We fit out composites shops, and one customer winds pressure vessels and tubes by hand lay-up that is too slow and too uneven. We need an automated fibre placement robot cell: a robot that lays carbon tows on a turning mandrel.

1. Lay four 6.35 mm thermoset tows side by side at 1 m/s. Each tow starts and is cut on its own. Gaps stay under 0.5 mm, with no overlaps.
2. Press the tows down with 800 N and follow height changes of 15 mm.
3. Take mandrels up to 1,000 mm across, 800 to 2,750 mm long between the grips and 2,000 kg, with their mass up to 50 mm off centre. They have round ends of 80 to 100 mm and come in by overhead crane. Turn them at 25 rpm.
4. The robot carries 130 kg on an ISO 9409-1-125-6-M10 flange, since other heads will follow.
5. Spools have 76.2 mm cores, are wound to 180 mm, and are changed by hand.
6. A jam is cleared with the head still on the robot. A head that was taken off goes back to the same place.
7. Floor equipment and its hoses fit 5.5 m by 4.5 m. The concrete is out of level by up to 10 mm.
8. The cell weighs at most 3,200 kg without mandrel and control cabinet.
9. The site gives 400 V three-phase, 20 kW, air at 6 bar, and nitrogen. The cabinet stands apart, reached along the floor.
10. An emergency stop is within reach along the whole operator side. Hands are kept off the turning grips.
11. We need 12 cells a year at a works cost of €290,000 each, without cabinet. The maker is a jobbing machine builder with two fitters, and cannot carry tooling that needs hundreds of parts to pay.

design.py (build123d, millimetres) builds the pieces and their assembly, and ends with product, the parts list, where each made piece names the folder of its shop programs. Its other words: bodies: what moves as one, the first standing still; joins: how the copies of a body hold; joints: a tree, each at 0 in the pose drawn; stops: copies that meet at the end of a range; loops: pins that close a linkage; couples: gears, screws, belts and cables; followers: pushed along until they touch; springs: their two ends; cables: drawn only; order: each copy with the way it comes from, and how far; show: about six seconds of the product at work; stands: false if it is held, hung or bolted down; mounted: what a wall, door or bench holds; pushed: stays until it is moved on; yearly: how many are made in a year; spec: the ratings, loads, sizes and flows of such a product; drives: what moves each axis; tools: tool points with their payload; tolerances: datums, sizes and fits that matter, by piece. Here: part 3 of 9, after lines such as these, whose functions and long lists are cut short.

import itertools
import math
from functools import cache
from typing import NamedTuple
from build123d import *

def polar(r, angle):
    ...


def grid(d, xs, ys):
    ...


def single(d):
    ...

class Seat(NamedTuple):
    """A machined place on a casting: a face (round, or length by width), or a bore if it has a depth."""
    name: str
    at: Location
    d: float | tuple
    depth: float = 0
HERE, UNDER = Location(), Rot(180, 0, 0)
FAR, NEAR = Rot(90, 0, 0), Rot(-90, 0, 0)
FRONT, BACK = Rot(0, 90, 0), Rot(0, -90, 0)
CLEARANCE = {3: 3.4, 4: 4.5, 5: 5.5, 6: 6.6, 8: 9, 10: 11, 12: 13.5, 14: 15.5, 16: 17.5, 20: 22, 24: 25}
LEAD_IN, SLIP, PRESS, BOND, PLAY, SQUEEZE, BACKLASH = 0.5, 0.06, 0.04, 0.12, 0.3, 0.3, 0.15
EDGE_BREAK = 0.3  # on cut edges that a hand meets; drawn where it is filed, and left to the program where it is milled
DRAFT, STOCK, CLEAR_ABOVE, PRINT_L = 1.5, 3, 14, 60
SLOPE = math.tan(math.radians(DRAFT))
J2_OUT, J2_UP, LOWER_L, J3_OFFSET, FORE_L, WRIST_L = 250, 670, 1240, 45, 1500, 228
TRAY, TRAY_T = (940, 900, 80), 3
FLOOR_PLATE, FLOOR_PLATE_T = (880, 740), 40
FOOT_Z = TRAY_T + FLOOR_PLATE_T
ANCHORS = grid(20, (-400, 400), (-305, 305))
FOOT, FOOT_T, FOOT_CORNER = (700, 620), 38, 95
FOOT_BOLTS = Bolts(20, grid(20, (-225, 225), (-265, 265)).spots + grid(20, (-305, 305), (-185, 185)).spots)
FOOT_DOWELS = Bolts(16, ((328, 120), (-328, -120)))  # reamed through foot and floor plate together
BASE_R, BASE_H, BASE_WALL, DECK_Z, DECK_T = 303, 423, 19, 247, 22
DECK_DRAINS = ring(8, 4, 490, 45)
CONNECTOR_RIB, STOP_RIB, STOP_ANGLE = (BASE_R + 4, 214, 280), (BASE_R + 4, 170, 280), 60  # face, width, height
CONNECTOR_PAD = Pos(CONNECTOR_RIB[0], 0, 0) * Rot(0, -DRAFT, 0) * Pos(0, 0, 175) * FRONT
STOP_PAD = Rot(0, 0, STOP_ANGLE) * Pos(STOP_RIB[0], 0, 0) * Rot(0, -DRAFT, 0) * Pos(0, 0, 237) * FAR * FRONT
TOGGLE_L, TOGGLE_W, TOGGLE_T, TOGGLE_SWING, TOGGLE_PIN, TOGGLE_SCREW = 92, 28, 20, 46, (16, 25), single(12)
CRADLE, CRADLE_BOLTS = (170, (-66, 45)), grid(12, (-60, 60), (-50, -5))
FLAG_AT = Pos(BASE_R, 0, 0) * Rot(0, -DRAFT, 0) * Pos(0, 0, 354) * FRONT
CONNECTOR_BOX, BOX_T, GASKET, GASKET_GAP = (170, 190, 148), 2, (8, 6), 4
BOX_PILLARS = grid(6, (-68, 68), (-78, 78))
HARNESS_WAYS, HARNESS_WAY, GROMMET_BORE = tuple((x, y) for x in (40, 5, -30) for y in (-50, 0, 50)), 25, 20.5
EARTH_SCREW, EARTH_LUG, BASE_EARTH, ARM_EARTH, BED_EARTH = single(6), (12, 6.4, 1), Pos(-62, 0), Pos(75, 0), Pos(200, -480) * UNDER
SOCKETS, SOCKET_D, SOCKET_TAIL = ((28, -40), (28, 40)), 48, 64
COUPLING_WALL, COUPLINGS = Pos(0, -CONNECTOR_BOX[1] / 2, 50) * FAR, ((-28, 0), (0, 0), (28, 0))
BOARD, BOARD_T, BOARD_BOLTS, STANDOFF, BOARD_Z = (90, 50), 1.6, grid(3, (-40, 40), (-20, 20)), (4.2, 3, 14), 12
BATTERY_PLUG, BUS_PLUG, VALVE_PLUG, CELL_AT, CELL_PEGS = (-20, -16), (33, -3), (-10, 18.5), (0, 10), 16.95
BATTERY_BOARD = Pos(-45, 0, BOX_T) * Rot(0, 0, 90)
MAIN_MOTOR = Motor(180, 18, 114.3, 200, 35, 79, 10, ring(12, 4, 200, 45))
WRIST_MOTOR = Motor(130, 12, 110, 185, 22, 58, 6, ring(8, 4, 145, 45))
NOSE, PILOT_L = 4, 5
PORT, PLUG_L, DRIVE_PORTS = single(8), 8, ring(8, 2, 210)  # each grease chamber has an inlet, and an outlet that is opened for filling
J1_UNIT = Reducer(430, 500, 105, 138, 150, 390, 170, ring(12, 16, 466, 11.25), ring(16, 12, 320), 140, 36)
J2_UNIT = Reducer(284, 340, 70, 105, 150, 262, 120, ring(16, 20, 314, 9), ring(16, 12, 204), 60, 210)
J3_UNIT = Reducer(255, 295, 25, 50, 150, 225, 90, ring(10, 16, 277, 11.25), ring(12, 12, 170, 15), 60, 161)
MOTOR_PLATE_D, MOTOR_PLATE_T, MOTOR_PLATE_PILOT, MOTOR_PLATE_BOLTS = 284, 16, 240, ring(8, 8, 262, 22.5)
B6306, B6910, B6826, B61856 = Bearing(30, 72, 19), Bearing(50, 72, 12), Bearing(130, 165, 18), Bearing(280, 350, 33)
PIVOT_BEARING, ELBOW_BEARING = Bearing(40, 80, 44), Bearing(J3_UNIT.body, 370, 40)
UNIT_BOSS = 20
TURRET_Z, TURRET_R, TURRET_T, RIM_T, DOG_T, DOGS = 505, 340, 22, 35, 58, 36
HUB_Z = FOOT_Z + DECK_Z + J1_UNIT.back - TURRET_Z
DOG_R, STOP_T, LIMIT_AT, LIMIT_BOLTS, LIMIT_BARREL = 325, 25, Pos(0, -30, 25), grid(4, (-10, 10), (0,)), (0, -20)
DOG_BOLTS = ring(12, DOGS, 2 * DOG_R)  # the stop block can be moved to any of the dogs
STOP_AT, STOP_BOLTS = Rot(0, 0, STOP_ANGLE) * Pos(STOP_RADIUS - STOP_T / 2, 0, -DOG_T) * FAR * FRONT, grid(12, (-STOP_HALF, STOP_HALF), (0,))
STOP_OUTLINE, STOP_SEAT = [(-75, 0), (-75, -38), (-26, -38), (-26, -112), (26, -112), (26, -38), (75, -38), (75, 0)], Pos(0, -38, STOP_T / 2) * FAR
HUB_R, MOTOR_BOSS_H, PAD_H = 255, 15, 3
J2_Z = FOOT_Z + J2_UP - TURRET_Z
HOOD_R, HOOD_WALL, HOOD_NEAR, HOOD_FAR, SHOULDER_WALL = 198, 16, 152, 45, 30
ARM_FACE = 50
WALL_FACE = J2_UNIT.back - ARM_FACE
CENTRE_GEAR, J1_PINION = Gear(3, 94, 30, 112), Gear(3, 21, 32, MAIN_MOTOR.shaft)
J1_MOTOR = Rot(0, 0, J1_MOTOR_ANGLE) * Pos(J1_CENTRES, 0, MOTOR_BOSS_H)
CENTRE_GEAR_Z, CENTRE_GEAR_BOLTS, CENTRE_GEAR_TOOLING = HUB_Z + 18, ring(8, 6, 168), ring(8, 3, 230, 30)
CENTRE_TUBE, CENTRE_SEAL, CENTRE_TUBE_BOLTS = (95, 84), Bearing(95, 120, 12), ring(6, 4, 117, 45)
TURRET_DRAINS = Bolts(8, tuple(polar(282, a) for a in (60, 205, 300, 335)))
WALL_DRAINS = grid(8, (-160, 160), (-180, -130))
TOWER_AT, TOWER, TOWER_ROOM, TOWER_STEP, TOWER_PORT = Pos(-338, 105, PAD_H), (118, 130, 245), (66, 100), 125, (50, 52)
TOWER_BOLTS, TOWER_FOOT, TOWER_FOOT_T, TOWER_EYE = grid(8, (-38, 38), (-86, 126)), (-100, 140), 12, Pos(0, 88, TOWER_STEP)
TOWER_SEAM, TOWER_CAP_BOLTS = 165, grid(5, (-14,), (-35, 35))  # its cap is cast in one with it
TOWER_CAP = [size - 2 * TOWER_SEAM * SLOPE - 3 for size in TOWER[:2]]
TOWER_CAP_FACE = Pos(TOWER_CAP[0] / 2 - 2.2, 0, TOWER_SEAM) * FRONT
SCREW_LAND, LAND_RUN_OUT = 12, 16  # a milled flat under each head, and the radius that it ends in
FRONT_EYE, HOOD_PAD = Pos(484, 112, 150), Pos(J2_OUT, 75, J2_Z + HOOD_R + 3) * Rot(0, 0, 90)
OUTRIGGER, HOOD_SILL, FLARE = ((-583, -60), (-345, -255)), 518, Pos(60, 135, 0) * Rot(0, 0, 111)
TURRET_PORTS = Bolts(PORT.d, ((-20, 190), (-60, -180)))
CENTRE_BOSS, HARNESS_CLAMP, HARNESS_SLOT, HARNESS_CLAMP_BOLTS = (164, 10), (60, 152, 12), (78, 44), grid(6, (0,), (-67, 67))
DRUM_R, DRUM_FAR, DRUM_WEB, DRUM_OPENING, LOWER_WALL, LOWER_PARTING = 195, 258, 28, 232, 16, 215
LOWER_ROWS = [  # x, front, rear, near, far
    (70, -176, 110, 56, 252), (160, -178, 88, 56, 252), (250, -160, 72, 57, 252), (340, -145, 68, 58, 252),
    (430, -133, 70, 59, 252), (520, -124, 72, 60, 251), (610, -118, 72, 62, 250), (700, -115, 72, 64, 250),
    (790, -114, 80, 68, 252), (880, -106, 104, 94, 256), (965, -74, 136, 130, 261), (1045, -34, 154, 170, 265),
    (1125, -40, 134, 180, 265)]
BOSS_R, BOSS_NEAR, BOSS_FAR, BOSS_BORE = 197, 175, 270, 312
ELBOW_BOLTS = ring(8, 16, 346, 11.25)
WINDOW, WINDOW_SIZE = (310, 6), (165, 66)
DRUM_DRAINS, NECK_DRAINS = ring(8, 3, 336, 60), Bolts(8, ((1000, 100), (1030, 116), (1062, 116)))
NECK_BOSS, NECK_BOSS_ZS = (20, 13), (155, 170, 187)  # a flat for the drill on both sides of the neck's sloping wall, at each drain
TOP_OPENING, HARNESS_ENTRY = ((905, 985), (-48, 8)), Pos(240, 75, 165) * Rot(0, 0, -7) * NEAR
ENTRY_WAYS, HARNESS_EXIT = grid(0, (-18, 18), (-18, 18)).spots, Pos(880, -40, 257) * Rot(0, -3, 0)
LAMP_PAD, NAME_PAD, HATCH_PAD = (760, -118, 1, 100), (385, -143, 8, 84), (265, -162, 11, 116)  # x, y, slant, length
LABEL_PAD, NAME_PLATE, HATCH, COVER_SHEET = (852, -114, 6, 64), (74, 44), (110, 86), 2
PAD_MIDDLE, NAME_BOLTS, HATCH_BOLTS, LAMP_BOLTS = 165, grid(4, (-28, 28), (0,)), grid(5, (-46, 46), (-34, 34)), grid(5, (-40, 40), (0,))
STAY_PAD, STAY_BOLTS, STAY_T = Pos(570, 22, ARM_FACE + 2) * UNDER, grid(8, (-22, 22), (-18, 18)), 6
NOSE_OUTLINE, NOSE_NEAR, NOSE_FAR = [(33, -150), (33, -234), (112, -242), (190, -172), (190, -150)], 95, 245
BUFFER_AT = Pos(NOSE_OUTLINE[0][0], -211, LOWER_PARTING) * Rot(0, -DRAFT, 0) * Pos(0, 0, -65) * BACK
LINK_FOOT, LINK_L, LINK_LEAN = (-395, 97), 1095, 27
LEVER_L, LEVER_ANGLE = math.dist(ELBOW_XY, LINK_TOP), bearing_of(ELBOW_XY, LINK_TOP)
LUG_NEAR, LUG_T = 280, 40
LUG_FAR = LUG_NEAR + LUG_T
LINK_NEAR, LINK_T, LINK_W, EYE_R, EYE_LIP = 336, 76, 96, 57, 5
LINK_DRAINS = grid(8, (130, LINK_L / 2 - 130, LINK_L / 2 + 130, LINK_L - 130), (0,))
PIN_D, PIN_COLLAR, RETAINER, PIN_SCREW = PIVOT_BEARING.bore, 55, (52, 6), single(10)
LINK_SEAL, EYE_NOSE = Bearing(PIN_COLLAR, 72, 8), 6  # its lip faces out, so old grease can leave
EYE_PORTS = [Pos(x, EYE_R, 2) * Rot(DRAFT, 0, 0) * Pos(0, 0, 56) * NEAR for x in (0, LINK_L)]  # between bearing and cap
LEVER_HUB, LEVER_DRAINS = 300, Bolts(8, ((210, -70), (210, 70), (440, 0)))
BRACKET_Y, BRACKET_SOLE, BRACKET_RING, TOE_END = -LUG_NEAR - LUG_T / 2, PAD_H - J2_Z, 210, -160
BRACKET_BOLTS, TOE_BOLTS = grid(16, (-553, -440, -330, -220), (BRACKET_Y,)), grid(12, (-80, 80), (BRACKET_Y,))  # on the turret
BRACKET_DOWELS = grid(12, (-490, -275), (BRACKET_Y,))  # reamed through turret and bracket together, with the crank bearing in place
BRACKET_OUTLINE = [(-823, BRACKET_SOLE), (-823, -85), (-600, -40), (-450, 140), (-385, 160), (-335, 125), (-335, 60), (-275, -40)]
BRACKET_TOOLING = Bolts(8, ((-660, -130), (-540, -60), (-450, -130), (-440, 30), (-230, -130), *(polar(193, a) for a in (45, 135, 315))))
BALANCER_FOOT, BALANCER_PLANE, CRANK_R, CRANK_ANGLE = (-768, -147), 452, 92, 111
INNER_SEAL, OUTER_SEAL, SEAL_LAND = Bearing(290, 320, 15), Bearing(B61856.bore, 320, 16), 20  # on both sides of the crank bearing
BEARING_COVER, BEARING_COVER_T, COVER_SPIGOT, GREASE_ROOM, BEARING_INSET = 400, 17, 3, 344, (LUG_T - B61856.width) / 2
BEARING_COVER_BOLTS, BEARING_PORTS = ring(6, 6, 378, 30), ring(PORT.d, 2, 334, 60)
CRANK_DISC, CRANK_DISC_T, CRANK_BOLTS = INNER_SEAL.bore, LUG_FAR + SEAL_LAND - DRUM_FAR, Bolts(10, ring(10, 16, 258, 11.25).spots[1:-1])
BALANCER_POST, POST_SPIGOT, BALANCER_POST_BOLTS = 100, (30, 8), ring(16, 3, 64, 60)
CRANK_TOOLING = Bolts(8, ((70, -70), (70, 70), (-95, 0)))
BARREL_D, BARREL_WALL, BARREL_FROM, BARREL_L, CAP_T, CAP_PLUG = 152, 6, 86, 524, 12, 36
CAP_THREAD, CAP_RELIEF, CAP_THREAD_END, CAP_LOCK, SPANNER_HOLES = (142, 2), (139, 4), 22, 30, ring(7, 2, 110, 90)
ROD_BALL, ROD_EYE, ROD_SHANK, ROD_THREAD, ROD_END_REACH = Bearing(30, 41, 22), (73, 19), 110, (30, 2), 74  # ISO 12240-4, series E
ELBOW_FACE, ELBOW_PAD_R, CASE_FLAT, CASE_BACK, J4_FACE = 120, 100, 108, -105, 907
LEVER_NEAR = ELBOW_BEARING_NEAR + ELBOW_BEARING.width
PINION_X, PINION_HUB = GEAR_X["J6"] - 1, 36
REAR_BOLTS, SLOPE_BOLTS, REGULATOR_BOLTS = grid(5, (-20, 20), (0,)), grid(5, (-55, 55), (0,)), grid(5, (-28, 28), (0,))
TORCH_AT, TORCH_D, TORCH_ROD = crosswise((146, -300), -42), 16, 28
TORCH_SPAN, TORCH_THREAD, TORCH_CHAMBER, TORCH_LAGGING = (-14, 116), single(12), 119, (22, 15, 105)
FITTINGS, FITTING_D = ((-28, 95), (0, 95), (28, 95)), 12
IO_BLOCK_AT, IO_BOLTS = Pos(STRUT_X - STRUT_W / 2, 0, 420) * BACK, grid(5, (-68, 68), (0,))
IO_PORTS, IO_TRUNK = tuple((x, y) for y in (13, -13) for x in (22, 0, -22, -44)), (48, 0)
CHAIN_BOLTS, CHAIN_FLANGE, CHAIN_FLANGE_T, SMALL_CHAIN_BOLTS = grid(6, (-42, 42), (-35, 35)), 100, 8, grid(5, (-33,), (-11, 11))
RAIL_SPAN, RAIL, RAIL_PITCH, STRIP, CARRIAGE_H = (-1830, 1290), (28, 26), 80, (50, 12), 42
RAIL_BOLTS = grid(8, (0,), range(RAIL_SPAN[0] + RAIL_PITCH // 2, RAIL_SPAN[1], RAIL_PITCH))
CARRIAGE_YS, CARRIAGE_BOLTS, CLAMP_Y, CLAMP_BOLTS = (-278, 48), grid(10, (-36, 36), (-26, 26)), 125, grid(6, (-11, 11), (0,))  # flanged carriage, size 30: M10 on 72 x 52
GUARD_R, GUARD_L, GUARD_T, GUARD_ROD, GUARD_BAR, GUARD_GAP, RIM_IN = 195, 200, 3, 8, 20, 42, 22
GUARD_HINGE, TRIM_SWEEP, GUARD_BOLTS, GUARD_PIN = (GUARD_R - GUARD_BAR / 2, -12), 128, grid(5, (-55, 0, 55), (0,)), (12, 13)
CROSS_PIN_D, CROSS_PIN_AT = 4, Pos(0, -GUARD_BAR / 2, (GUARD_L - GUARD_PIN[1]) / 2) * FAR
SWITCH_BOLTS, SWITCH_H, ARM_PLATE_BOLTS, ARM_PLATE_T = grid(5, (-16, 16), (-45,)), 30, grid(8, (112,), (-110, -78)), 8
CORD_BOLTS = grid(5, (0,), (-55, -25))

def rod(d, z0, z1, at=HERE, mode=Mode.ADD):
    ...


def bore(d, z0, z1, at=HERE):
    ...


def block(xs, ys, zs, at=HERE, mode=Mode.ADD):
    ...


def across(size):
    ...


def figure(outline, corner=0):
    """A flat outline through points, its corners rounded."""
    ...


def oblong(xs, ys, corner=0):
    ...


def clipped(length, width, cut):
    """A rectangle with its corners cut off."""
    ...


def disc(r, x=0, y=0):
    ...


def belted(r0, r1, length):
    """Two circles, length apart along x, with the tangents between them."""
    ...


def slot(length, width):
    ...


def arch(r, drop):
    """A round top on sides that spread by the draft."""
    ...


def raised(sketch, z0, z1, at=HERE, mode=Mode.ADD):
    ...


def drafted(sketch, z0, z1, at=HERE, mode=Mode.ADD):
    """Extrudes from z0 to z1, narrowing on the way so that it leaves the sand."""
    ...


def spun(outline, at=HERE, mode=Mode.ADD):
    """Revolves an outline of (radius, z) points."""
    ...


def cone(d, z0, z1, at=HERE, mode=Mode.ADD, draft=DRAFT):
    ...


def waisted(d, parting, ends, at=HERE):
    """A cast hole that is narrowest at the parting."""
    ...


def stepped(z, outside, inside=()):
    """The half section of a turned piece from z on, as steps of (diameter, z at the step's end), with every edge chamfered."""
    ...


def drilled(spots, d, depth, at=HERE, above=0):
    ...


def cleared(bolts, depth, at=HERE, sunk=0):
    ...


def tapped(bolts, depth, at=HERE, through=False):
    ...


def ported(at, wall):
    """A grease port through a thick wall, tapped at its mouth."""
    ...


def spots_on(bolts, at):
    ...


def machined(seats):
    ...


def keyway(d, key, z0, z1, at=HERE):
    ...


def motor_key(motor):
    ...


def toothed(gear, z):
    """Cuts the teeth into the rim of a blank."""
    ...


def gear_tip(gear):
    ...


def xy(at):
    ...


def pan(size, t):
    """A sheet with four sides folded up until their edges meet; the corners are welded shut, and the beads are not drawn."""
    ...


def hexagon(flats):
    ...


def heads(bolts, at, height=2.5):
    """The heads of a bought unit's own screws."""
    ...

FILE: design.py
def make_regulator():
    """The proportional regulator that sets the compaction force."""
    with BuildPart() as regulator:
        raised(clipped(76, 70, 5), 0, 30)
        rod(12, -50, 50, Pos(0, 0, 15) * NEAR)
        drilled(REGULATOR_BOLTS.spots, REGULATOR_BOLTS.d, 12, Pos(0, 0, 12))
    return regulator.part


def make_io_block():
    """A passive distributor with its plugs on: eight ports of two channels each, and the trunk."""
    with BuildPart() as io:
        raised(oblong(across(150), across(54), 6), 0, 18)
        with Locations(*[(x, y, 36) for x, y in IO_PORTS]):
            Cylinder(7.5, 36)
        rod(26, 18, 54, Pos(*IO_TRUNK))
        cleared(IO_BOLTS, 18, Pos(0, 0, 18))
    return io.part


def make_torch_element():
    """The heating cartridge, thermocouple and gas inlet of the torch."""
    with BuildPart() as element:
        spun(stepped(-32, [(10, -14), (TORCH_D, 0), (TORCH_THREAD.d, 12), (9.8, 90)], [(4, 90)]))
    return element.part


@cache
def make_rail():
    width, height = RAIL
    with BuildPart() as rail:
        half = [(width / 2, 0), (width / 2, 8), (width / 2 - 4, 12), (width / 2 - 4, 16), (width / 2, 20), (width / 2, height - 2), (width / 2 - 2, height)]
        raised(figure(half + [(-x, z) for x, z in half[::-1]]), -RAIL_SPAN[1], -RAIL_SPAN[0], FAR)
        cleared(RAIL_BOLTS, height, Pos(0, 0, height), sunk=12)
    return rail.part


def over_rail(length):
    width, height = RAIL
    half = [(width / 2 + 0.1, 0), (width / 2 + 0.1, 9), (width / 2 - 3.8, 12.5), (width / 2 - 3.8, 15.6), (width / 2 + 0.1, 19.6), (width / 2 + 0.1, height + 0.1)]
    raised(figure(half + [(-x, z) for x, z in half[::-1]]), -length, length, FAR, Mode.SUBTRACT)


@cache
def make_carriage():
    with BuildPart() as carriage:
        block(across(60), across(97), (6, CARRIAGE_H - 2))
        block(across(90), across(70), (CARRIAGE_H - 16, CARRIAGE_H))
        over_rail(60)
        drilled(CARRIAGE_BOLTS.spots, CARRIAGE_BOLTS.d, 16, Pos(0, 0, CARRIAGE_H))
    return carriage.part


def make_rail_clamp():
    """A hand-lever clamp that grips the flanks of the rail."""
    with BuildPart() as clamp:
        block(across(60), across(39), (6, CARRIAGE_H))
        rod(18, -75, -30, Pos(0, 0, 22) * FRONT)
        rod(10, 0, 80, Pos(-67, 0, 22) * Rot(70, 0, 0))
        over_rail(30)
        block((-RAIL[0] / 2 - 2, -RAIL[0] / 2), across(30), (20, 24))
        block((RAIL[0] / 2, RAIL[0] / 2 + 2), across(30), (20, 24))
        drilled(CLAMP_BOLTS.spots, CLAMP_BOLTS.d, 12, Pos(0, 0, CARRIAGE_H))
    return clamp.part


def outer_ring_span(unit):
    start = unit.reach - unit.insert
    return start + 8, start + 0.55 * unit.insert


def make_flange_housing(unit):
    """The round cast housing of a flanged bearing unit, with its name plate, jack holes and grease nipple."""
    r, rim, (low, high) = (unit.spigot - SLIP) / 2, unit.flange / 2, outer_ring_span(unit)
    plate = Pos(0, -(r + rim) / 2, unit.flange_t + 3)
    with BuildPart() as housing:
        spun([(0, -unit.spigot_l), (r, -unit.spigot_l), (r, 0), (rim, 0), (rim, unit.flange_t), (r - 2, unit.flange_t + 2), (r - 5, unit.height), (0, unit.height)])
        with Locations(*[(x, y, UNIT_BOSS / 2) for x, y in unit.bolts.spots]):
            Cylinder(unit.bolts.d - 0.5, UNIT_BOSS)
        block(across(0.26 * unit.flange), across(13), (-4, 0), plate)
        heads(grid(3, across(0.2 * unit.flange), (0,)), plate, 1)
        rod(6.5, r - 8, r + 8, Pos(0, 0, unit.height - 5) * NEAR)
        drilled([(x, 0) for x in across(r + rim)], 8, unit.flange_t + 2, UNDER)
        bore(unit.outer_ring - 8, -unit.spigot_l, unit.height)
        bore(unit.outer_ring + 0.2, low - 0.1, high + 0.1)
        cleared(unit.bolts, UNIT_BOSS, Pos(0, 0, UNIT_BOSS))
    return housing.part


def grub_faces(unit):
    """Where the two set screws of a bearing insert stand on its collar."""
    return [Rot(0, 0, angle) * Pos(unit.bore / 2 + 7, 0, unit.reach - 7) * FRONT for angle in (90, 210)]


def make_flange_insert(unit):
    low, high = outer_ring_span(unit)
    with BuildPart() as insert:
        spun(stepped(unit.reach - unit.insert, [(unit.bore + 12, low), (unit.outer_ring, high), (unit.bore + 14, unit.reach)], [(unit.bore, unit.reach)]))
        for face in grub_faces(unit):
            drilled(((0, 0),), 8, 8, face)
    return insert.part


@cache
def make_chuck(stock):
    """A three-jaw scroll chuck with stepped jaws; its back lies on z = 0."""
    r, length = stock.chuck / 2, stock.chuck_l
    with BuildPart() as chuck:
        spun(stepped(0, [(2 * r, length)], [(1.4 * r, PILOT_L + 1), (0.54 * r, length)]))
        for share in (0.45, 0.87):
            raised(disc(share * r + 1) - disc(share * r), length - 0.5, length, mode=Mode.SUBTRACT)
        for k in range(3):
            turn = Rot(0, 0, 120 * k)
            jaw = [(0.27 * r, 0), (1.08 * r, 0), (1.08 * r, 0.16 * r), (0.8 * r, 0.16 * r), (0.8 * r, 0.26 * r), (0.55 * r, 0.26 * r), (0.55 * r, 0.36 * r), (0.27 * r, 0.36 * r)]
            raised(figure(jaw), -0.12 * r, 0.12 * r, turn * Pos(0, 0, length) * FAR)
            drilled([(0.66 * r, 0)], 0.12 * r, 6, turn * Pos(0, 0, length + 0.26 * r))
            drilled([polar(0.68 * r, 60)], 0.16 * r, 10, turn * Pos(0, 0, length))
            pinion = turn * Rot(0, 0, 60) * Pos(r, 0, length / 2) * FRONT
            drilled([(0, 0)], 0.26 * r, 4, pinion)
            block(across(12), across(12), (-18, 0), pinion, Mode.SUBTRACT)
        drilled(stock.chuck_bolts.spots, stock.chuck_bolts.d, 24, UNDER)
    return chuck.part


def make_chuck_key():
    with BuildPart() as key:
        spun(stepped(-110, [(18, -22), (26, 28)]))
        rod(13, -120, 195, Pos(0, 0, 12) * NEAR)
    return key.part


@cache
def make_guard_switch():
    """The body of a friction hinge with a safety switch."""
    with BuildPart() as switch:
        raised(oblong(across(52), (-58, 30), 5), 0, SWITCH_H)
        bore(GUARD_PIN[0] + 0.1, 6, SWITCH_H)
        bore(20.1, 9.9, 20.1)
        cleared(SWITCH_BOLTS, SWITCH_H, Pos(0, 0, SWITCH_H))
    return switch.part


@cache
def make_guard_pin():
    with BuildPart() as pin:
        spun(stepped(7, [(GUARD_PIN[0], 10), (20, 20), (GUARD_PIN[0], GUARD_GAP - ARM_PLATE_T + GUARD_PIN[1])]))
        bore(CROSS_PIN_D, -GUARD_BAR, GUARD_BAR, Pos(0, 0, GUARD_GAP - ARM_PLATE_T + GUARD_PIN[1] / 2) * FAR)
    return pin.part


@cache
def make_guard_trim():
    """Edge trim, its slot's floor at z = 0."""
    with BuildPart() as trim:
        section = oblong((GUARD_R - 5, GUARD_R + 10), (-6, 13), 4) - oblong((GUARD_R, GUARD_R + GUARD_T), (0, 14))
        revolve(FAR * section, Axis.Z, TRIM_SWEEP)
    return trim.part


@cache
def make_cord_switch():
    with BuildPart() as switch:
        raised(oblong(across(44), (-78, 22), 5), 0, 60)
        rod(14, 60, 85)
        drilled(CORD_BOLTS.spots, CORD_BOLTS.d, 12, UNDER * Rot(0, 0, 180))
    return switch.part


@cache
def make_set_screw(d, length):
    with BuildPart() as screw:
        spun([(0, -length), (0.38 * d, -length), (d / 2, 0.12 * d - length), (d / 2, 0), (0, 0)])
        raised(hexagon(d / 2), -0.45 * d, 0, mode=Mode.SUBTRACT)
    return screw.part


@cache
def make_stud(d, length):
    with BuildPart() as stud:
        spun(stepped(-length, [(d, 0)]))
    return stud.part


# ---------------------------------------------------------------- Floor plate and base

@cache
def drip_tray_blank():
    with BuildPart() as tray:
        pan(TRAY, TRAY_T)
        cleared(ANCHORS, TRAY_T, Pos(0, 0, TRAY_T))
    return tray.part


def make_drip_tray():
    with BuildPart() as tray:
        add(drip_tray_blank())
        chamfer(tray.edges().filter_by(lambda edge: edge.center().Z > TRAY[2] / 2 and edge.length > 2 * TRAY_T), EDGE_BREAK)
    return tray.part


def make_floor_plate():
    top = Pos(0, 0, FLOOR_PLATE_T)
    with BuildPart() as plate:
        raised(oblong(across(FLOOR_PLATE[0]), across(FLOOR_PLATE[1]), 5), 0, FLOOR_PLATE_T)
        chamfer(plate.edges().group_by(Axis.Z)[-1], EDGE_BREAK)
        cleared(ANCHORS, FLOOR_PLATE_T, top)
        tapped(FOOT_BOLTS, FLOOR_PLATE_T, top, through=True)
        drilled(FOOT_DOWELS.spots, FOOT_DOWELS.d, FLOOR_PLATE_T, top)
    return plate.part


DECK, UNDER_DECK = Pos(0, 0, DECK_Z), Pos(0, 0, DECK_Z - DECK_T) * UNDER
BASE_SEATS = [
    Seat("foot", UNDER, (FOOT[0] + 20, FOOT[1] + 20)),
    Seat("underside of the deck", UNDER_DECK, J1_UNIT.output + 30),
    Seat("deck", DECK, J1_UNIT.output + 30),
    Seat("reducer pilot", DECK, J1_UNIT.pilot, PILOT_L + 1),
    Seat("centre tube bore", DECK * Pos(0, 0, -PILOT_L - 1), CENTRE_TUBE[0], DECK_T - PILOT_L - 1),
    *[Seat("screw seat", at, 38) for at in spots_on(FOOT_BOLTS, Pos(0, 0, FOOT_T))]]


@cache
def base_shape():
    with BuildPart() as base:
        drafted(clipped(*FOOT, FOOT_CORNER), -STOCK, FOOT_T + 2)
        cone(2 * BASE_R, 0, BASE_H)
        for (face, width, height), angle in ((CONNECTOR_RIB, 0), (STOP_RIB, STOP_ANGLE)):
            drafted(oblong((face - 45, face), across(width)), 0, height, Rot(0, 0, angle))
        cone(2 * (BASE_R - BASE_WALL - BASE_H * SLOPE), BASE_H, DECK_Z - 3, mode=Mode.SUBTRACT)
        cone(J1_UNIT.output + 10, DECK_Z - 3, DECK_Z + STOCK, draft=20)
    return base.part


@cache
def base_core():
    """The room under the deck and the hole through it, with a print at each end."""
    web = DECK_Z - DECK_T + 3
    with BuildPart() as core:
        for end in (web, -PRINT_L):
            cone(2 * (BASE_R - BASE_WALL), -STOCK, end)
        cone(J1_UNIT.output + 10, web, DECK_Z - DECK_T - STOCK, mode=Mode.SUBTRACT, draft=20)
        cone(CENTRE_TUBE[0] - 2 * STOCK, DECK_Z - DECK_T - STOCK, DECK_Z + PRINT_L)
    return core.part


def make_base():
    with BuildPart() as base:
        add(base_shape())
        add(base_core(), mode=Mode.SUBTRACT)
        machined(BASE_SEATS)
        cleared(FOOT_BOLTS, FOOT_T, Pos(0, 0, FOOT_T))
        cleared(J1_UNIT.output_bolts, DECK_T, UNDER_DECK)
        cleared(DECK_DRAINS, DECK_T, DECK)
        tapped(CENTRE_TUBE_BOLTS, 11, UNDER_DECK)
        tapped(BOX_PILLARS, 14, CONNECTOR_PAD)
        tapped(EARTH_SCREW, 14, CONNECTOR_PAD * BASE_EARTH)
        drilled(HARNESS_WAYS, HARNESS_WAY, 40, CONNECTOR_PAD)
        tapped(CRADLE_BOLTS, 23, STOP_PAD)
        tapped(TOGGLE_SCREW, 22, STOP_PAD)
        tapped(single(8), 14, FLAG_AT)
        drilled(FOOT_DOWELS.spots, FOOT_DOWELS.d, FOOT_T + 2, Pos(0, 0, FOOT_T + 2))
    return base.part


def make_centre_tube():
    """Guards the harness on its way through the reducer; z = 0 is the underside of the deck."""
    od, hole = CENTRE_TUBE
    top = TURRET_Z - FOOT_Z - DECK_Z + DECK_T + 2
    with BuildPart() as tube:
        spun(stepped(-8, [(132, 0), (od - SLIP, top)], [(hole, top)]))
        cleared(CENTRE_TUBE_BOLTS, 8, Pos(0, 0, -8) * UNDER)
    return tube.part


def make_connector_box():
    floor = Pos(0, 0, BOX_T)
    with BuildPart() as box:
        pan(CONNECTOR_BOX, BOX_T)
        cleared(BOX_PILLARS, BOX_T, floor)
        drilled(BOARD_BOLTS.spots, STANDOFF[0], BOX_T, BATTERY_BOARD)
        drilled(SOCKETS, SOCKET_D + 0.5, BOX_T, floor)
        drilled(COUPLINGS, FITTING_D + 0.5, BOX_T, COUPLING_WALL)
    return box.part


def bare_board(holes):
    raised(oblong(across(BOARD[0]), across(BOARD[1])), 0, BOARD_T)
    drilled(holes, 3.2, BOARD_T, Pos(0, 0, BOARD_T))


def make_battery_board():
    with BuildPart() as board:
        bare_board([*BOARD_BOLTS.spots, *((CELL_AT[0] + x, CELL_AT[1]) for x in across(CELL_PEGS))])
    return board.part


def make_valve_board():
    with BuildPart() as board:
        bare_board(BOARD_BOLTS.spots)
    return board.part


def make_stop_block():
    """Hangs under the turret's dogs and carries the reference switch."""
    with BuildPart() as stop:
        raised(figure(STOP_OUTLINE, 4), 0, STOP_T)
        cleared(STOP_BOLTS, -STOP_SEAT.position.Y, STOP_SEAT)
        tapped(LIMIT_BOLTS, 10, LIMIT_AT)
        drilled((LIMIT_BARREL,), 13, STOP_T, LIMIT_AT)
    return stop.part


def make_stop_lever():
    with BuildPart() as lever:
        raised(slot(TOGGLE_L + TOGGLE_W, TOGGLE_W), 0, TOGGLE_T, Pos(TOGGLE_L / 2, 0, 0))
        bore(TOGGLE_PIN[0], 0, TOGGLE_T)
    return lever.part


def make_stop_cradle():
    """The toggle lies on one flank of the notch or on the other."""
    x, y = polar(2 * TOGGLE_L, 90 - TOGGLE_SWING)
    notch = Pos(0, -TOGGLE_W / 2 / math.sin(math.radians(TOGGLE_SWING))) * figure([(0, 0), (x, y), (-x, y)]) + disc(21)
    with BuildPart() as cradle:
        raised(oblong(across(CRADLE[0]), CRADLE[1], 6) - notch, 0, TOGGLE_T)
        cleared(CRADLE_BOLTS, TOGGLE_T, Pos(0, 0, TOGGLE_T))
    return cradle.part


# ---------------------------------------------------------------- Turret

HOOD = Pos(J2_OUT, 0, J2_Z) * FAR
WALL_FAR, WALL_NEAR = HOOD * Pos(0, 0, -WALL_FACE), HOOD * Pos(0, 0, -WALL_FACE - SHOULDER_WALL) * UNDER
HUB_FACE, BEARING_BOSS = Pos(0, 0, HUB_Z) * UNDER, Pos(0, 0, CENTRE_GEAR_Z + CENTRE_GEAR.width + 2) * UNDER
BRACKET_PAD = (BRACKET_OUTLINE[0][0] + J2_OUT, TOE_END + J2_OUT + 5)
TURRET_SEATS = [
    Seat("hub face", HUB_FACE, 2 * HUB_R + 6),
    Seat("reducer pilot", HUB_FACE, J1_UNIT.body, J1_UNIT.length - J1_UNIT.back + 1),
    Seat("bearing boss", BEARING_BOSS, 206),
    Seat("centre gear bearing", BEARING_BOSS, B6826.bonded, B6826.width),
    Seat("centre seal", BEARING_BOSS * Pos(0, 0, -B6826.width), CENTRE_SEAL.od, CENTRE_SEAL.width),
    Seat("motor face", J1_MOTOR, 250),
    Seat("motor pilot", J1_MOTOR, MAIN_MOTOR.spigot, MOTOR_BOSS_H + TURRET_T + 6),
    Seat("tower pad", TOWER_AT * Pos(0, sum(TOWER_FOOT) / 2, 0), (TOWER[0] + 16, TOWER_FOOT[1] - TOWER_FOOT[0] + 16)),
    Seat("bracket pad", Pos(sum(BRACKET_PAD) / 2, BRACKET_Y, PAD_H), (BRACKET_PAD[1] - BRACKET_PAD[0] + 16, LUG_T + 30)),
    Seat("reducer face", WALL_FAR, J2_UNIT.flange + 4),
    Seat("reducer bore", WALL_FAR, J2_UNIT.body, SHOULDER_WALL + STOCK),
    Seat("screw face", WALL_NEAR, J2_UNIT.flange + 4)]


def hood_form(r, near, far):
    """The shoulder's arch between two drafted ends, standing on the parting."""
    drop = J2_Z + TURRET_T
    with BuildPart(mode=Mode.PRIVATE) as form:
        raised(arch(r, drop), -near, far, HOOD)
        drafted(oblong((J2_OUT - 300, J2_OUT + 300), (-far, near)), -TURRET_T, J2_Z + r + 1, mode=Mode.INTERSECT)
    return form.part

@cache
def turret_shape():
    under, pilot_r = -TURRET_T, J1_UNIT.body / 2 - STOCK
    tower_xs, tower_ys = across(TOWER[0] + 8), (TOWER_FOOT[0] - 4, TOWER_FOOT[1] + 4)
    with BuildPart() as turret:
        cone(2 * TURRET_R, under, 0)
        drafted(oblong((0, HOOD_SILL), (-HOOD_FAR, HOOD_NEAR + 2), 20), under, 0)
        drafted(oblong(*OUTRIGGER, 12), under, 0)
        drafted(oblong(*OUTRIGGER, 12), under, -RIM_T)
        for end in (PAD_H + STOCK, -RIM_T):
            drafted(oblong(BRACKET_PAD, across(LUG_T + 16), 10), under, end, Pos(0, BRACKET_Y, 0))
        drafted(oblong(tower_xs, tower_ys, 12), under, PAD_H + STOCK, Pos(*xy(TOWER_AT)))
        add(hood_form(HOOD_R, HOOD_NEAR + 2, HOOD_FAR))
        loft([FLARE * oblong((0, 165), across(22)), FLARE * Pos(0, 0, J2_Z + 30) * oblong((7, 15), across(9))], ruled=True)
        drafted(oblong(across(NAME_PLATE[0] + 8), across(NAME_PLATE[1] + 6), 4), -12, 0, HOOD_PAD)
        drafted(oblong((-70, 30), across(60), 29), 0, FRONT_EYE.position.Z, Pos(*xy(FRONT_EYE)))
        drafted(clipped(MAIN_MOTOR.flange + 4, MAIN_MOTOR.flange + 4, 14), -MOTOR_BOSS_H, STOCK, J1_MOTOR)
        cone(CENTRE_BOSS[0], 0, CENTRE_BOSS[1], draft=20)
        spun([(pilot_r - 1.5, under), (HUB_R + 1.5, under), (HUB_R, HUB_Z - STOCK), (pilot_r, HUB_Z - STOCK)])
        spun([(TURRET_R - 32, under), (TURRET_R, under), (TURRET_R - 0.4, -RIM_T), (TURRET_R - 31.6, -RIM_T)])
        with PolarLocations(0, DOGS):
            drafted(oblong((TURRET_R - 29, TURRET_R - 1.2), across(32)), -RIM_T, -DOG_T)
        cone(200, under, BEARING_BOSS.position.Z - STOCK, draft=20)
        waisted(CENTRE_TUBE[1] - 1, under, (BEARING_BOSS.position.Z - STOCK, CENTRE_BOSS[1]))
        waisted(70, under, (under - 9, MOTOR_BOSS_H + STOCK), Pos(*xy(J1_MOTOR)))
    return turret.part


@cache
def turret_core():
    """The motor's room and the reducer's, joined through the wall."""
    room = arch(HOOD_R - HOOD_WALL, J2_Z)
    with BuildPart() as core:
        raised(room, -HOOD_NEAR - 4, -WALL_FACE - SHOULDER_WALL - STOCK, HOOD)
        raised(room, STOCK - WALL_FACE, HOOD_FAR + 2, HOOD)
        rod(J2_UNIT.body - 2 * STOCK, -HOOD_NEAR, 0, HOOD)
    return core.part


def make_turret():
    with BuildPart() as turret:
        add(turret_shape())
        add(turret_core(), mode=Mode.SUBTRACT)
        machined(TURRET_SEATS)
        tapped(J1_UNIT.case_bolts, 26, HUB_FACE)
        tapped(MAIN_MOTOR.bolts, 22, J1_MOTOR)
        cleared(J2_UNIT.case_bolts, SHOULDER_WALL, WALL_NEAR)
        cleared(WALL_DRAINS, SHOULDER_WALL + 2 * STOCK, WALL_FAR * Pos(0, 0, STOCK))
        cleared(TURRET_DRAINS, TURRET_T, HERE)
        cleared(BRACKET_BOLTS, PAD_H + RIM_T, Pos(0, 0, PAD_H))
        cleared(TOE_BOLTS, PAD_H + RIM_T, Pos(0, 0, PAD_H))
        drilled(BRACKET_DOWELS.spots, BRACKET_DOWELS.d, PAD_H + RIM_T, Pos(0, 0, PAD_H))
        tapped(TOWER_BOLTS, 16, TOWER_AT)
        tapped(HARNESS_CLAMP_BOLTS, 10, Pos(0, 0, CENTRE_BOSS[1]))
        tapped(DOG_BOLTS, 26, Pos(0, 0, -DOG_T) * UNDER)
        tapped(single(16), 31, FRONT_EYE)
        tapped(NAME_BOLTS, 8, HOOD_PAD)
        tapped(TURRET_PORTS, TURRET_T, through=True)
    return turret.part


def make_centre_gear():
    width, top = CENTRE_GEAR.width, CENTRE_GEAR.width + 2 + B6826.width - 1
    with BuildPart() as gear:
        spun(stepped(0, [(gear_tip(CENTRE_GEAR), width), (B6826.bore + 10, width + 2), (B6826.journal, top)], [(CENTRE_GEAR.bore, top)]))
        cleared(CENTRE_GEAR_BOLTS, width, Pos(0, 0, width), sunk=9)
        cleared(CENTRE_GEAR_TOOLING, width, Pos(0, 0, width))
        toothed(CENTRE_GEAR, 0)
    return gear.part


def pinion(gear, motor, length):
    """Teeth at z = 0, the hub behind them."""
    hub = PINION_HUB + gear.bore - WRIST_MOTOR.shaft
    spun(stepped(0, [(gear_tip(gear), gear.width), (hub, length)], [(gear.bore + SLIP, length)]))
    keyway(gear.bore, motor_key(motor), 0, length)
    toothed(gear, 0)


def make_j1_pinion():
    with BuildPart() as gear:
        pinion(J1_PINION, MAIN_MOTOR, 60)
    return gear.part


TOWER_SEATS = [Seat("foot", Pos(0, sum(TOWER_FOOT) / 2, 0) * UNDER, (TOWER[0] + 14, TOWER_FOOT[1] - TOWER_FOOT[0] + 14)),
               Seat("chain seat", Pos(0, 0, TOWER[2]), (TOWER[0] + 14, TOWER[1] + 14)),
               Seat("harness port", Pos(0, 116, TOWER_PORT[1]) * NEAR, TOWER_PORT[0], 83)]
TOWER_LANDS = [Pos((at * Pos(0, 0, LAND_RUN_OUT)).position) * Rot(0, 0, -90) for at in spots_on(TOWER_CAP_BOLTS, TOWER_CAP_FACE)]


@cache
def tower_shape():
    with BuildPart() as tower:
        drafted(oblong(across(TOWER[0] + 2), TOWER_FOOT, 14), -STOCK, TOWER_FOOT_T)
        drafted(oblong(across(TOWER[0]), across(TOWER[1]), 14), 0, TOWER_SEAM)
        drafted(oblong(*map(across, TOWER_CAP), 8), TOWER_SEAM, TOWER[2] + STOCK)
        drafted(oblong(across(64), (40, 116), 20), 0, TOWER_STEP)
    return tower.part


@cache
def tower_core():
    with BuildPart() as core:
        for end in (TOWER[2] + PRINT_L / 2, -PRINT_L / 2):
            drafted(oblong(across(TOWER_ROOM[0]), across(TOWER_ROOM[1]), 14), -STOCK, end)
    return core.part


def make_chain_tower():
    with BuildPart() as tower:
        add(tower_shape())
        add(tower_core(), mode=Mode.SUBTRACT)
        machined(TOWER_SEATS)
        for at in TOWER_LANDS:
            raised(slot(SCREW_LAND + 2 * LAND_RUN_OUT, 2 * LAND_RUN_OUT), *across(SCREW_LAND), at, Mode.SUBTRACT)
        cleared(TOWER_BOLTS, TOWER_FOOT_T, Pos(0, 0, TOWER_FOOT_T))
        tapped(CHAIN_BOLTS, 14, Pos(0, 0, TOWER[2]))
        tapped(single(16), 31, TOWER_EYE)
        tapped(TOWER_CAP_BOLTS, 10, TOWER_CAP_FACE)
    return tower.part


def post_seat(at):
    return Seat("post's spigot", at, POST_SPIGOT[0], POST_SPIGOT[1] + 1)


FOOT_POST, CRANK_POST = Pos(*BALANCER_FOOT, LUG_T) * Rot(0, 0, 90), Pos(CRANK_R, 0, CRANK_DISC_T)
BRACKET_SEATS = [Seat("pin bore", Pos(*LINK_FOOT, LUG_T), PIN_D, LUG_T), post_seat(FOOT_POST), Seat("crank bearing", Pos(0, 0, LUG_T), B61856.bonded, LUG_T)]
SOLE_FACE = Pos(-J2_OUT, BRACKET_SOLE, LUG_T / 2 - BRACKET_Y) * FAR
COVER_FACES = [UNDER, Pos(0, 0, LUG_T)]


def make_link_bracket():
    """Carries the foot of the rear link and of the balancer, and the shoulder's second bearing, which gives the balancer's pull back to it."""
    neck, toe = ((side * math.sqrt(BRACKET_RING ** 2 - y ** 2), y) for side, y in ((-1, BRACKET_OUTLINE[-1][1]), (1, BRACKET_SOLE)))
    with BuildPart() as bracket:
        with BuildSketch() as outline:
            with BuildLine():
                Polyline(toe, *BRACKET_OUTLINE, neck)
                ThreePointArc(neck, (0, BRACKET_RING), toe)
            make_face()
            fillet(outline.vertices(), 8)
        extrude(amount=LUG_T, dir=(0, 0, 1))
        machined(BRACKET_SEATS)
        cleared(BRACKET_TOOLING, LUG_T, Pos(0, 0, LUG_T))
        cleared(BALANCER_POST_BOLTS, LUG_T, FOOT_POST)
        tapped(BRACKET_BOLTS, 32, SOLE_FACE)
        tapped(TOE_BOLTS, 26, SOLE_FACE)
        for face in COVER_FACES:
            tapped(BEARING_COVER_BOLTS, 13, face)
        drilled(BRACKET_DOWELS.spots, BRACKET_DOWELS.d, 28, SOLE_FACE)
    return bracket.part


def make_motor_plate():
    top = Pos(0, 0, MOTOR_PLATE_T)
    with BuildPart() as plate:
        spun(stepped(-PILOT_L, [(MOTOR_PLATE_PILOT - SLIP, 0), (MOTOR_PLATE_D, MOTOR_PLATE_T)], [(MAIN_MOTOR.spigot, MOTOR_PLATE_T)]))
        cleared(MOTOR_PLATE_BOLTS, MOTOR_PLATE_T, top)
        for bolts in (MAIN_MOTOR.bolts, DRIVE_PORTS):
            tapped(bolts, MOTOR_PLATE_T + PILOT_L, top, through=True)
    return plate.part


def cover_sheet(size, bolts):
    raised(oblong(across(size[0]), across(size[1]), 4), 0, COVER_SHEET)
    cleared(bolts, COVER_SHEET, Pos(0, 0, COVER_SHEET))


def make_rating_plate():
    with BuildPart() as plate:
        cover_sheet(NAME_PLATE, NAME_BOLTS)
    return plate.part


def make_hatch():
    with BuildPart() as hatch:
        cover_sheet(HATCH, HATCH_BOLTS)
    return hatch.part


# ---------------------------------------------------------------- Lower arm, rear link and balancer

DRUM_FACE, CRANK_FACE, BOSS_FACE = Pos(0, 0, ARM_FACE) * UNDER, Pos(0, 0, DRUM_FAR), Pos(LOWER_L, 0, BOSS_NEAR) * UNDER
LOWER_SEATS = [
    Seat("drum face", DRUM_FACE, J2_UNIT.output + 20),
    Seat("reducer pilot", DRUM_FACE, J2_UNIT.pilot, PILOT_L + 1),
    Seat("stay pad", STAY_PAD, (84, 76)),
    Seat("elbow face", BOSS_FACE, 2 * BOSS_R),
    Seat("elbow bearing", BOSS_FACE, ELBOW_BEARING.od + PLAY, LEVER_NEAR - BOSS_NEAR),
    Seat("crank face", CRANK_FACE, CRANK_DISC + 20),
    Seat("crank pilot", CRANK_FACE, DRUM_OPENING, LOWER_WALL + 6),
    *[Seat("post screw's relief", CRANK_FACE * Rot(0, 0, CRANK_ANGLE) * Pos(CRANK_R + x, y), 30, LOWER_WALL + 8) for x, y in BALANCER_POST_BOLTS.spots if x > 0]]


def arm_section(x, front, rear, near, far, wall=0):
    """A rounded box whose front and rear lean in from the parting."""
    y0, y1, z0, z1 = front + wall, rear - wall, near + wall, far - wall
    lean0, lean1 = (LOWER_PARTING - z0) * SLOPE, (z1 - LOWER_PARTING) * SLOPE
    with BuildSketch() as section:
        add(figure([(y0, LOWER_PARTING), (y0 + lean0, z0), (y1 - lean0, z0), (y1, LOWER_PARTING), (y1 - lean1, z1), (y0 + lean1, z1)]))
        fillet([corner for corner in section.vertices() if abs(corner.Y - LOWER_PARTING) > 1], 22 - wall)
    return Plane.YZ.offset(x) * section.sketch


def pad_root(pad):
    x, y, slant, _ = pad
    return Pos(x, y, LOWER_PARTING) * Rot(0, 0, slant)


def pad_face(pad):
    return pad_root(pad) * Rot(DRAFT, 0, 0) * Pos(0, 0, PAD_MIDDLE - LOWER_PARTING) * FAR


@cache
def lower_arm_shape():
    elbow = Pos(LOWER_L, 0, 0)
    with BuildPart() as arm:
        loft([arm_section(*row) for row in LOWER_ROWS])
        for end in (ARM_FACE + 2, DRUM_FAR - 2):
            cone(2 * DRUM_R, LOWER_PARTING, end)
        cone(J2_UNIT.output + 12, ARM_FACE + 2, ARM_FACE - STOCK, draft=20)
        cone(CRANK_DISC + 6, DRUM_FAR - 2, DRUM_FAR + STOCK, draft=20)
        for end in (BOSS_NEAR - STOCK, BOSS_FAR):
            cone(2 * BOSS_R, LOWER_PARTING, end, elbow)
        for end in (NOSE_NEAR, NOSE_FAR):
            drafted(figure(NOSE_OUTLINE, 8), LOWER_PARTING, end)
        drafted(oblong((50, 115), (-226, -200), 8), NOSE_NEAR, NOSE_NEAR + 45, mode=Mode.SUBTRACT)
        for pad in (LAMP_PAD, NAME_PAD, HATCH_PAD, LABEL_PAD):
            drafted(oblong(across(pad[3]), (0, 14)), 0, 2 * (PAD_MIDDLE - LOWER_PARTING), pad_root(pad))
        drafted(oblong(across(72), across(64), 8), -16, STOCK, STAY_PAD)
        for at, z in zip(spots_on(NECK_DRAINS, HERE), NECK_BOSS_ZS):
            cone(NECK_BOSS[0], z, z - NECK_BOSS[1], at, draft=10)
        spun([(0, BOSS_NEAR - STOCK), (ELBOW_BEARING.od / 2 - STOCK, BOSS_NEAR - STOCK), (ELBOW_BEARING.od / 2 - STOCK - 1, LEVER_NEAR - STOCK),
              (BOSS_BORE / 2 + 0.3, LEVER_NEAR - STOCK), (BOSS_BORE / 2, LOWER_PARTING), (BOSS_BORE / 2 + 1.5, BOSS_FAR), (0, BOSS_FAR)], elbow, Mode.SUBTRACT)
    return arm.part


@cache
def lower_arm_core():
    """The hollow of drum and arm, with its prints at the crank, the window and the top."""
    with BuildPart() as core:
        loft([arm_section(*row, LOWER_WALL) for row in LOWER_ROWS])
        for at, z in zip(spots_on(NECK_DRAINS, HERE), NECK_BOSS_ZS):
            cone(NECK_BOSS[0], z, z + NECK_BOSS[1], at, Mode.SUBTRACT, draft=10)
        bore(2 * BOSS_R - 20, 0, BOSS_FAR, Pos(LOWER_L, 0, 0))
        rod(2 * (DRUM_R - LOWER_WALL - 4), ARM_FACE + DRUM_WEB, DRUM_FAR - LOWER_WALL - 3)
        bore(2 * (DRUM_R - LOWER_WALL), 0, ARM_FACE + DRUM_WEB)
        cone(DRUM_OPENING - 2 * STOCK, LOWER_PARTING, DRUM_FAR + PRINT_L)
        drafted(oblong(across(WINDOW_SIZE[0]), across(WINDOW_SIZE[1]), 26), 100, 56 - PRINT_L, Pos(*WINDOW))
        drafted(oblong(*TOP_OPENING, 16), 190, 110 - PRINT_L)
    return core.part


def make_lower_arm():
    with BuildPart() as arm:
        add(lower_arm_shape())
        add(lower_arm_core(), mode=Mode.SUBTRACT)
        machined(LOWER_SEATS)
        cleared(J2_UNIT.output_bolts, DRUM_WEB, DRUM_FACE)
        cleared(DRUM_DRAINS, DRUM_FAR - ARM_FACE, DRUM_FACE)
        cleared(NECK_DRAINS, 135, Pos(0, 0, BOSS_FAR))
        tapped(CRANK_BOLTS, LOWER_WALL + 3, CRANK_FACE * Rot(0, 0, CRANK_ANGLE), through=True)
        tapped(ELBOW_BOLTS, 20, BOSS_FACE * Pos(0, 0, BOSS_NEAR - LEVER_NEAR))
        tapped(STAY_BOLTS, 12, STAY_PAD)
        for pad, bolts in ((LAMP_PAD, LAMP_BOLTS), (NAME_PAD, NAME_BOLTS), (HATCH_PAD, HATCH_BOLTS)):
            tapped(bolts, 10, pad_face(pad))
        bore(9, -26, 0, pad_face(LAMP_PAD))
        drilled(ENTRY_WAYS, HARNESS_WAY, 30, HARNESS_ENTRY)
        bore(HARNESS_WAY, -30, 0, HARNESS_EXIT)
        tapped(EARTH_SCREW, DRUM_WEB, DRUM_FACE * ARM_EARTH, through=True)
        tapped(single(8), 14, BUFFER_AT)
    return arm.part


CRANK_SEATS, CRANK_SHOULDER = [post_seat(CRANK_POST)], LUG_NEAR + BEARING_INSET - DRUM_FAR


def make_crank_disc():
    top = Pos(0, 0, CRANK_DISC_T)
    with BuildPart() as crank:
        spun(stepped(-PILOT_L, [(DRUM_OPENING - PLAY, 0), (CRANK_DISC, CRANK_SHOULDER), (B61856.journal, CRANK_DISC_T)]))
        cleared(CRANK_BOLTS, CRANK_DISC_T, top)
        cleared(CRANK_TOOLING, CRANK_DISC_T + PILOT_L, top)
        cleared(BALANCER_POST_BOLTS, CRANK_DISC_T + PILOT_L, CRANK_POST)
        machined(CRANK_SEATS)
    return crank.part


BEARING_COVER_SEATS = [Seat("seal seat", UNDER, OUTER_SEAL.od, BEARING_COVER_T)]


@cache
def make_bearing_cover():
    """Carries a seal; its spigot centres it in the bracket and keeps the crank bearing's outer ring in."""
    top = Pos(0, 0, BEARING_COVER_T)
    with BuildPart() as cover:
        rod(BEARING_COVER, 0, BEARING_COVER_T)
        rod(B61856.od, -COVER_SPIGOT, 0)
        bore(GREASE_ROOM, -COVER_SPIGOT, 0)
        machined(BEARING_COVER_SEATS)
        cleared(BEARING_COVER_BOLTS, BEARING_COVER_T, top, sunk=7)
        tapped(BEARING_PORTS, BEARING_COVER_T, top, through=True)
    return cover.part


LINK_REACH, BALANCER_REACH = LINK_NEAR + EYE_LIP - LUG_FAR, BALANCER_PLANE - ROD_BALL.width / 2 - LUG_FAR
CRANK_REACH = BALANCER_REACH - SEAL_LAND


@cache
def make_link_pin():
    """A shank in the lug behind z = 0, a collar, and a journal for the bearing."""
    end = LINK_REACH + PIVOT_BEARING.width
    with BuildPart() as pin:
        spun(stepped(-LUG_T, [(PIN_D - SLIP / 2, 0), (PIN_COLLAR, LINK_REACH), (PIN_D, end)]))
        tapped(PIN_SCREW, 18, Pos(0, 0, end))
        tapped(PIN_SCREW, 18, Pos(0, 0, -LUG_T) * UNDER)
    return pin.part


def rod_end_post(reach):
    """Stands on z = 0 and carries a rod end of the balancer."""
    end = reach + ROD_BALL.width
    spun(stepped(-POST_SPIGOT[1], [(POST_SPIGOT[0] - SLIP, 0), (BALANCER_POST, reach - 6), (ROD_BALL.od, reach), (ROD_BALL.bore, end)]))
    tapped(PIN_SCREW, 18, Pos(0, 0, end))
    tapped(BALANCER_POST_BOLTS, 30, UNDER)


def make_balancer_post():
    with BuildPart() as post:
        rod_end_post(BALANCER_REACH)
    return post.part


def make_crank_post():
    with BuildPart() as post:
        rod_end_post(CRANK_REACH)
    return post.part


@cache
def make_retainer():
    with BuildPart() as retainer:
        spun(stepped(0, [RETAINER], [(CLEARANCE[PIN_SCREW.d], RETAINER[1])]))
    return retainer.part


LINK_SEATS = [seat for x in (0, LINK_L) for seat in (
    Seat("eye, pin side", Pos(x, 0, -EYE_NOSE) * UNDER, 2 * EYE_R + 6),
    Seat("eye, cap side", Pos(x, 0, LINK_T), 2 * EYE_R + 6),
    Seat("bearing seat", Pos(x, 0, LINK_T), PIVOT_BEARING.bonded, LINK_T - EYE_LIP),
    Seat("seal seat", Pos(x, 0, -EYE_NOSE) * UNDER, LINK_SEAL.od, EYE_NOSE + EYE_LIP + 1))]


@cache
def link_casting():
    with BuildPart() as link:
        drafted(oblong((0, LINK_L), across(LINK_W)), 2, LINK_T - 8)
        drafted(oblong((EYE_R + 16, LINK_L - EYE_R - 16), across(LINK_W - 28), 24), LINK_T - 8, 16, mode=Mode.SUBTRACT)
        for x in (0, LINK_L):
            for end in (-EYE_NOSE - STOCK, LINK_T + STOCK):
                cone(2 * EYE_R, 2, end, Pos(x, 0, 0))
            waisted(LINK_SEAL.od - 2 * STOCK, 2, (-EYE_NOSE - STOCK, LINK_T + STOCK), Pos(x, 0, 0))
    return link.part


def make_rear_link():
    with BuildPart() as link:
        add(link_casting())
        machined(LINK_SEATS)
        cleared(LINK_DRAINS, 16, Pos(0, 0, 16))
        for at in EYE_PORTS:
            ported(at, 18)
    return link.part


LEVER_FACE, LEVER_BACK = Pos(0, 0, LEVER_NEAR) * UNDER, Pos(0, 0, LUG_FAR)
LEVER_SEATS = [
    Seat("bearing face", LEVER_FACE, LEVER_HUB + 6),
    Seat("reducer bore", LEVER_FACE, J3_UNIT.body, ELBOW_FACE + J3_UNIT.length + 1 - LEVER_NEAR),
    Seat("eye, retainer side", Pos(LEVER_L, 0, LUG_NEAR) * UNDER, 90),
    Seat("motor plate face", LEVER_BACK, MOTOR_PLATE_D + 46),
    Seat("motor plate pilot", LEVER_BACK, MOTOR_PLATE_PILOT, 50),
    Seat("eye, link side", Pos(LEVER_L, 0, LUG_FAR), 90),
    Seat("pin bore", Pos(LEVER_L, 0, LUG_FAR), PIN_D, LUG_T)]


@cache
def lever_casting():
    near, far, eye = LUG_NEAR + 2, LUG_FAR - 2, Pos(LEVER_L, 0, 0)
    with BuildPart() as lever:
        drafted(belted(160, 60, LEVER_L), near, far)
        drafted(figure([(185, -105), (490, -50), (490, 50), (185, 105)], 20), far, near + 16, mode=Mode.SUBTRACT)
        cone(LEVER_HUB, near, LEVER_NEAR - STOCK)
        cone(MOTOR_PLATE_D + 30, far, LUG_FAR + STOCK, draft=20)
        cone(80, near, LUG_NEAR - STOCK, eye, draft=20)
        cone(80, far, LUG_FAR + STOCK, eye, draft=20)
        cone(J3_UNIT.body - 2 * STOCK, LEVER_NEAR - STOCK, ELBOW_FACE + J3_UNIT.length - 2, mode=Mode.SUBTRACT)
        waisted(MOTOR_PLATE_PILOT - 2 * STOCK - 2, near, (LEVER_NEAR, LUG_FAR + STOCK))
        waisted(PIN_D - 2 * STOCK - 2, near, (LUG_NEAR - STOCK, LUG_FAR + STOCK), eye)
    return lever.part


def make_elbow_lever():
    with BuildPart() as lever:
        add(lever_casting())
        machined(LEVER_SEATS)
        tapped(J3_UNIT.case_bolts, 20, LEVER_FACE)
        tapped(MOTOR_PLATE_BOLTS, 18, LEVER_BACK)
        cleared(LEVER_DRAINS, 20, Pos(0, 0, LUG_NEAR + 20))
    return lever.part


BARREL_BORE, BARREL_TO = BARREL_D - 2 * BARREL_WALL, BARREL_FROM + BARREL_L
LOCK_SCREW, CAP_LOCKS = single(6), [Pos(BARREL_D / 2, 0, z) * FRONT for z in (BARREL_FROM + CAP_LOCK, BARREL_TO - CAP_LOCK)]
BARREL_ENDS, BARREL_THREAD_L = [Pos(0, 0, BARREL_FROM) * UNDER, Pos(0, 0, BARREL_TO)], CAP_THREAD_END + 3
ROD_SOCKET = [(ROD_THREAD[0], ROD_SHANK - ROD_END_REACH + 4), (ROD_THREAD[0] - ROD_THREAD[1], ROD_SHANK - ROD_END_REACH + 10)]


def barrel_blank():
    with BuildPart() as barrel:
        spun(stepped(BARREL_FROM, [(BARREL_D, BARREL_TO)], [(BARREL_BORE, BARREL_TO)]))
    return barrel.part


def make_balancer_barrel():
    """The caps screw into it, and their threads carry the springs; one screw locks each against turning, and is drilled with the cap drawn home."""
    with BuildPart() as barrel:
        add(barrel_blank())
        for end, lock in zip(BARREL_ENDS, CAP_LOCKS):
            bore(CAP_THREAD[0], -BARREL_THREAD_L, 0, end)
            cleared(LOCK_SCREW, BARREL_WALL + 1, lock)
    return barrel.part


def cap_blank(hole):
    """The flange lies behind z = 0, the thread and its pilot before it."""
    with BuildPart(mode=Mode.PRIVATE) as cap:
        spun(stepped(-CAP_T, [(BARREL_D, 0), (CAP_THREAD[0], CAP_THREAD_END), (CAP_RELIEF[0], CAP_PLUG)], [(hole, CAP_PLUG)]))
    return cap.part


def barrel_cap(hole):
    add(cap_blank(hole))
    raised(disc(BARREL_D / 2) - disc(CAP_RELIEF[0] / 2), 0, CAP_RELIEF[1], mode=Mode.SUBTRACT)
    tapped(LOCK_SCREW, 12, Pos(CAP_RELIEF[0] / 2, 0, CAP_LOCK) * FRONT)
    drilled(SPANNER_HOLES.spots, SPANNER_HOLES.d, 10, Pos(0, 0, -CAP_T) * UNDER)
    drilled((polar(41, 30),), 5, CAP_T + CAP_PLUG, Pos(0, 0, CAP_PLUG))
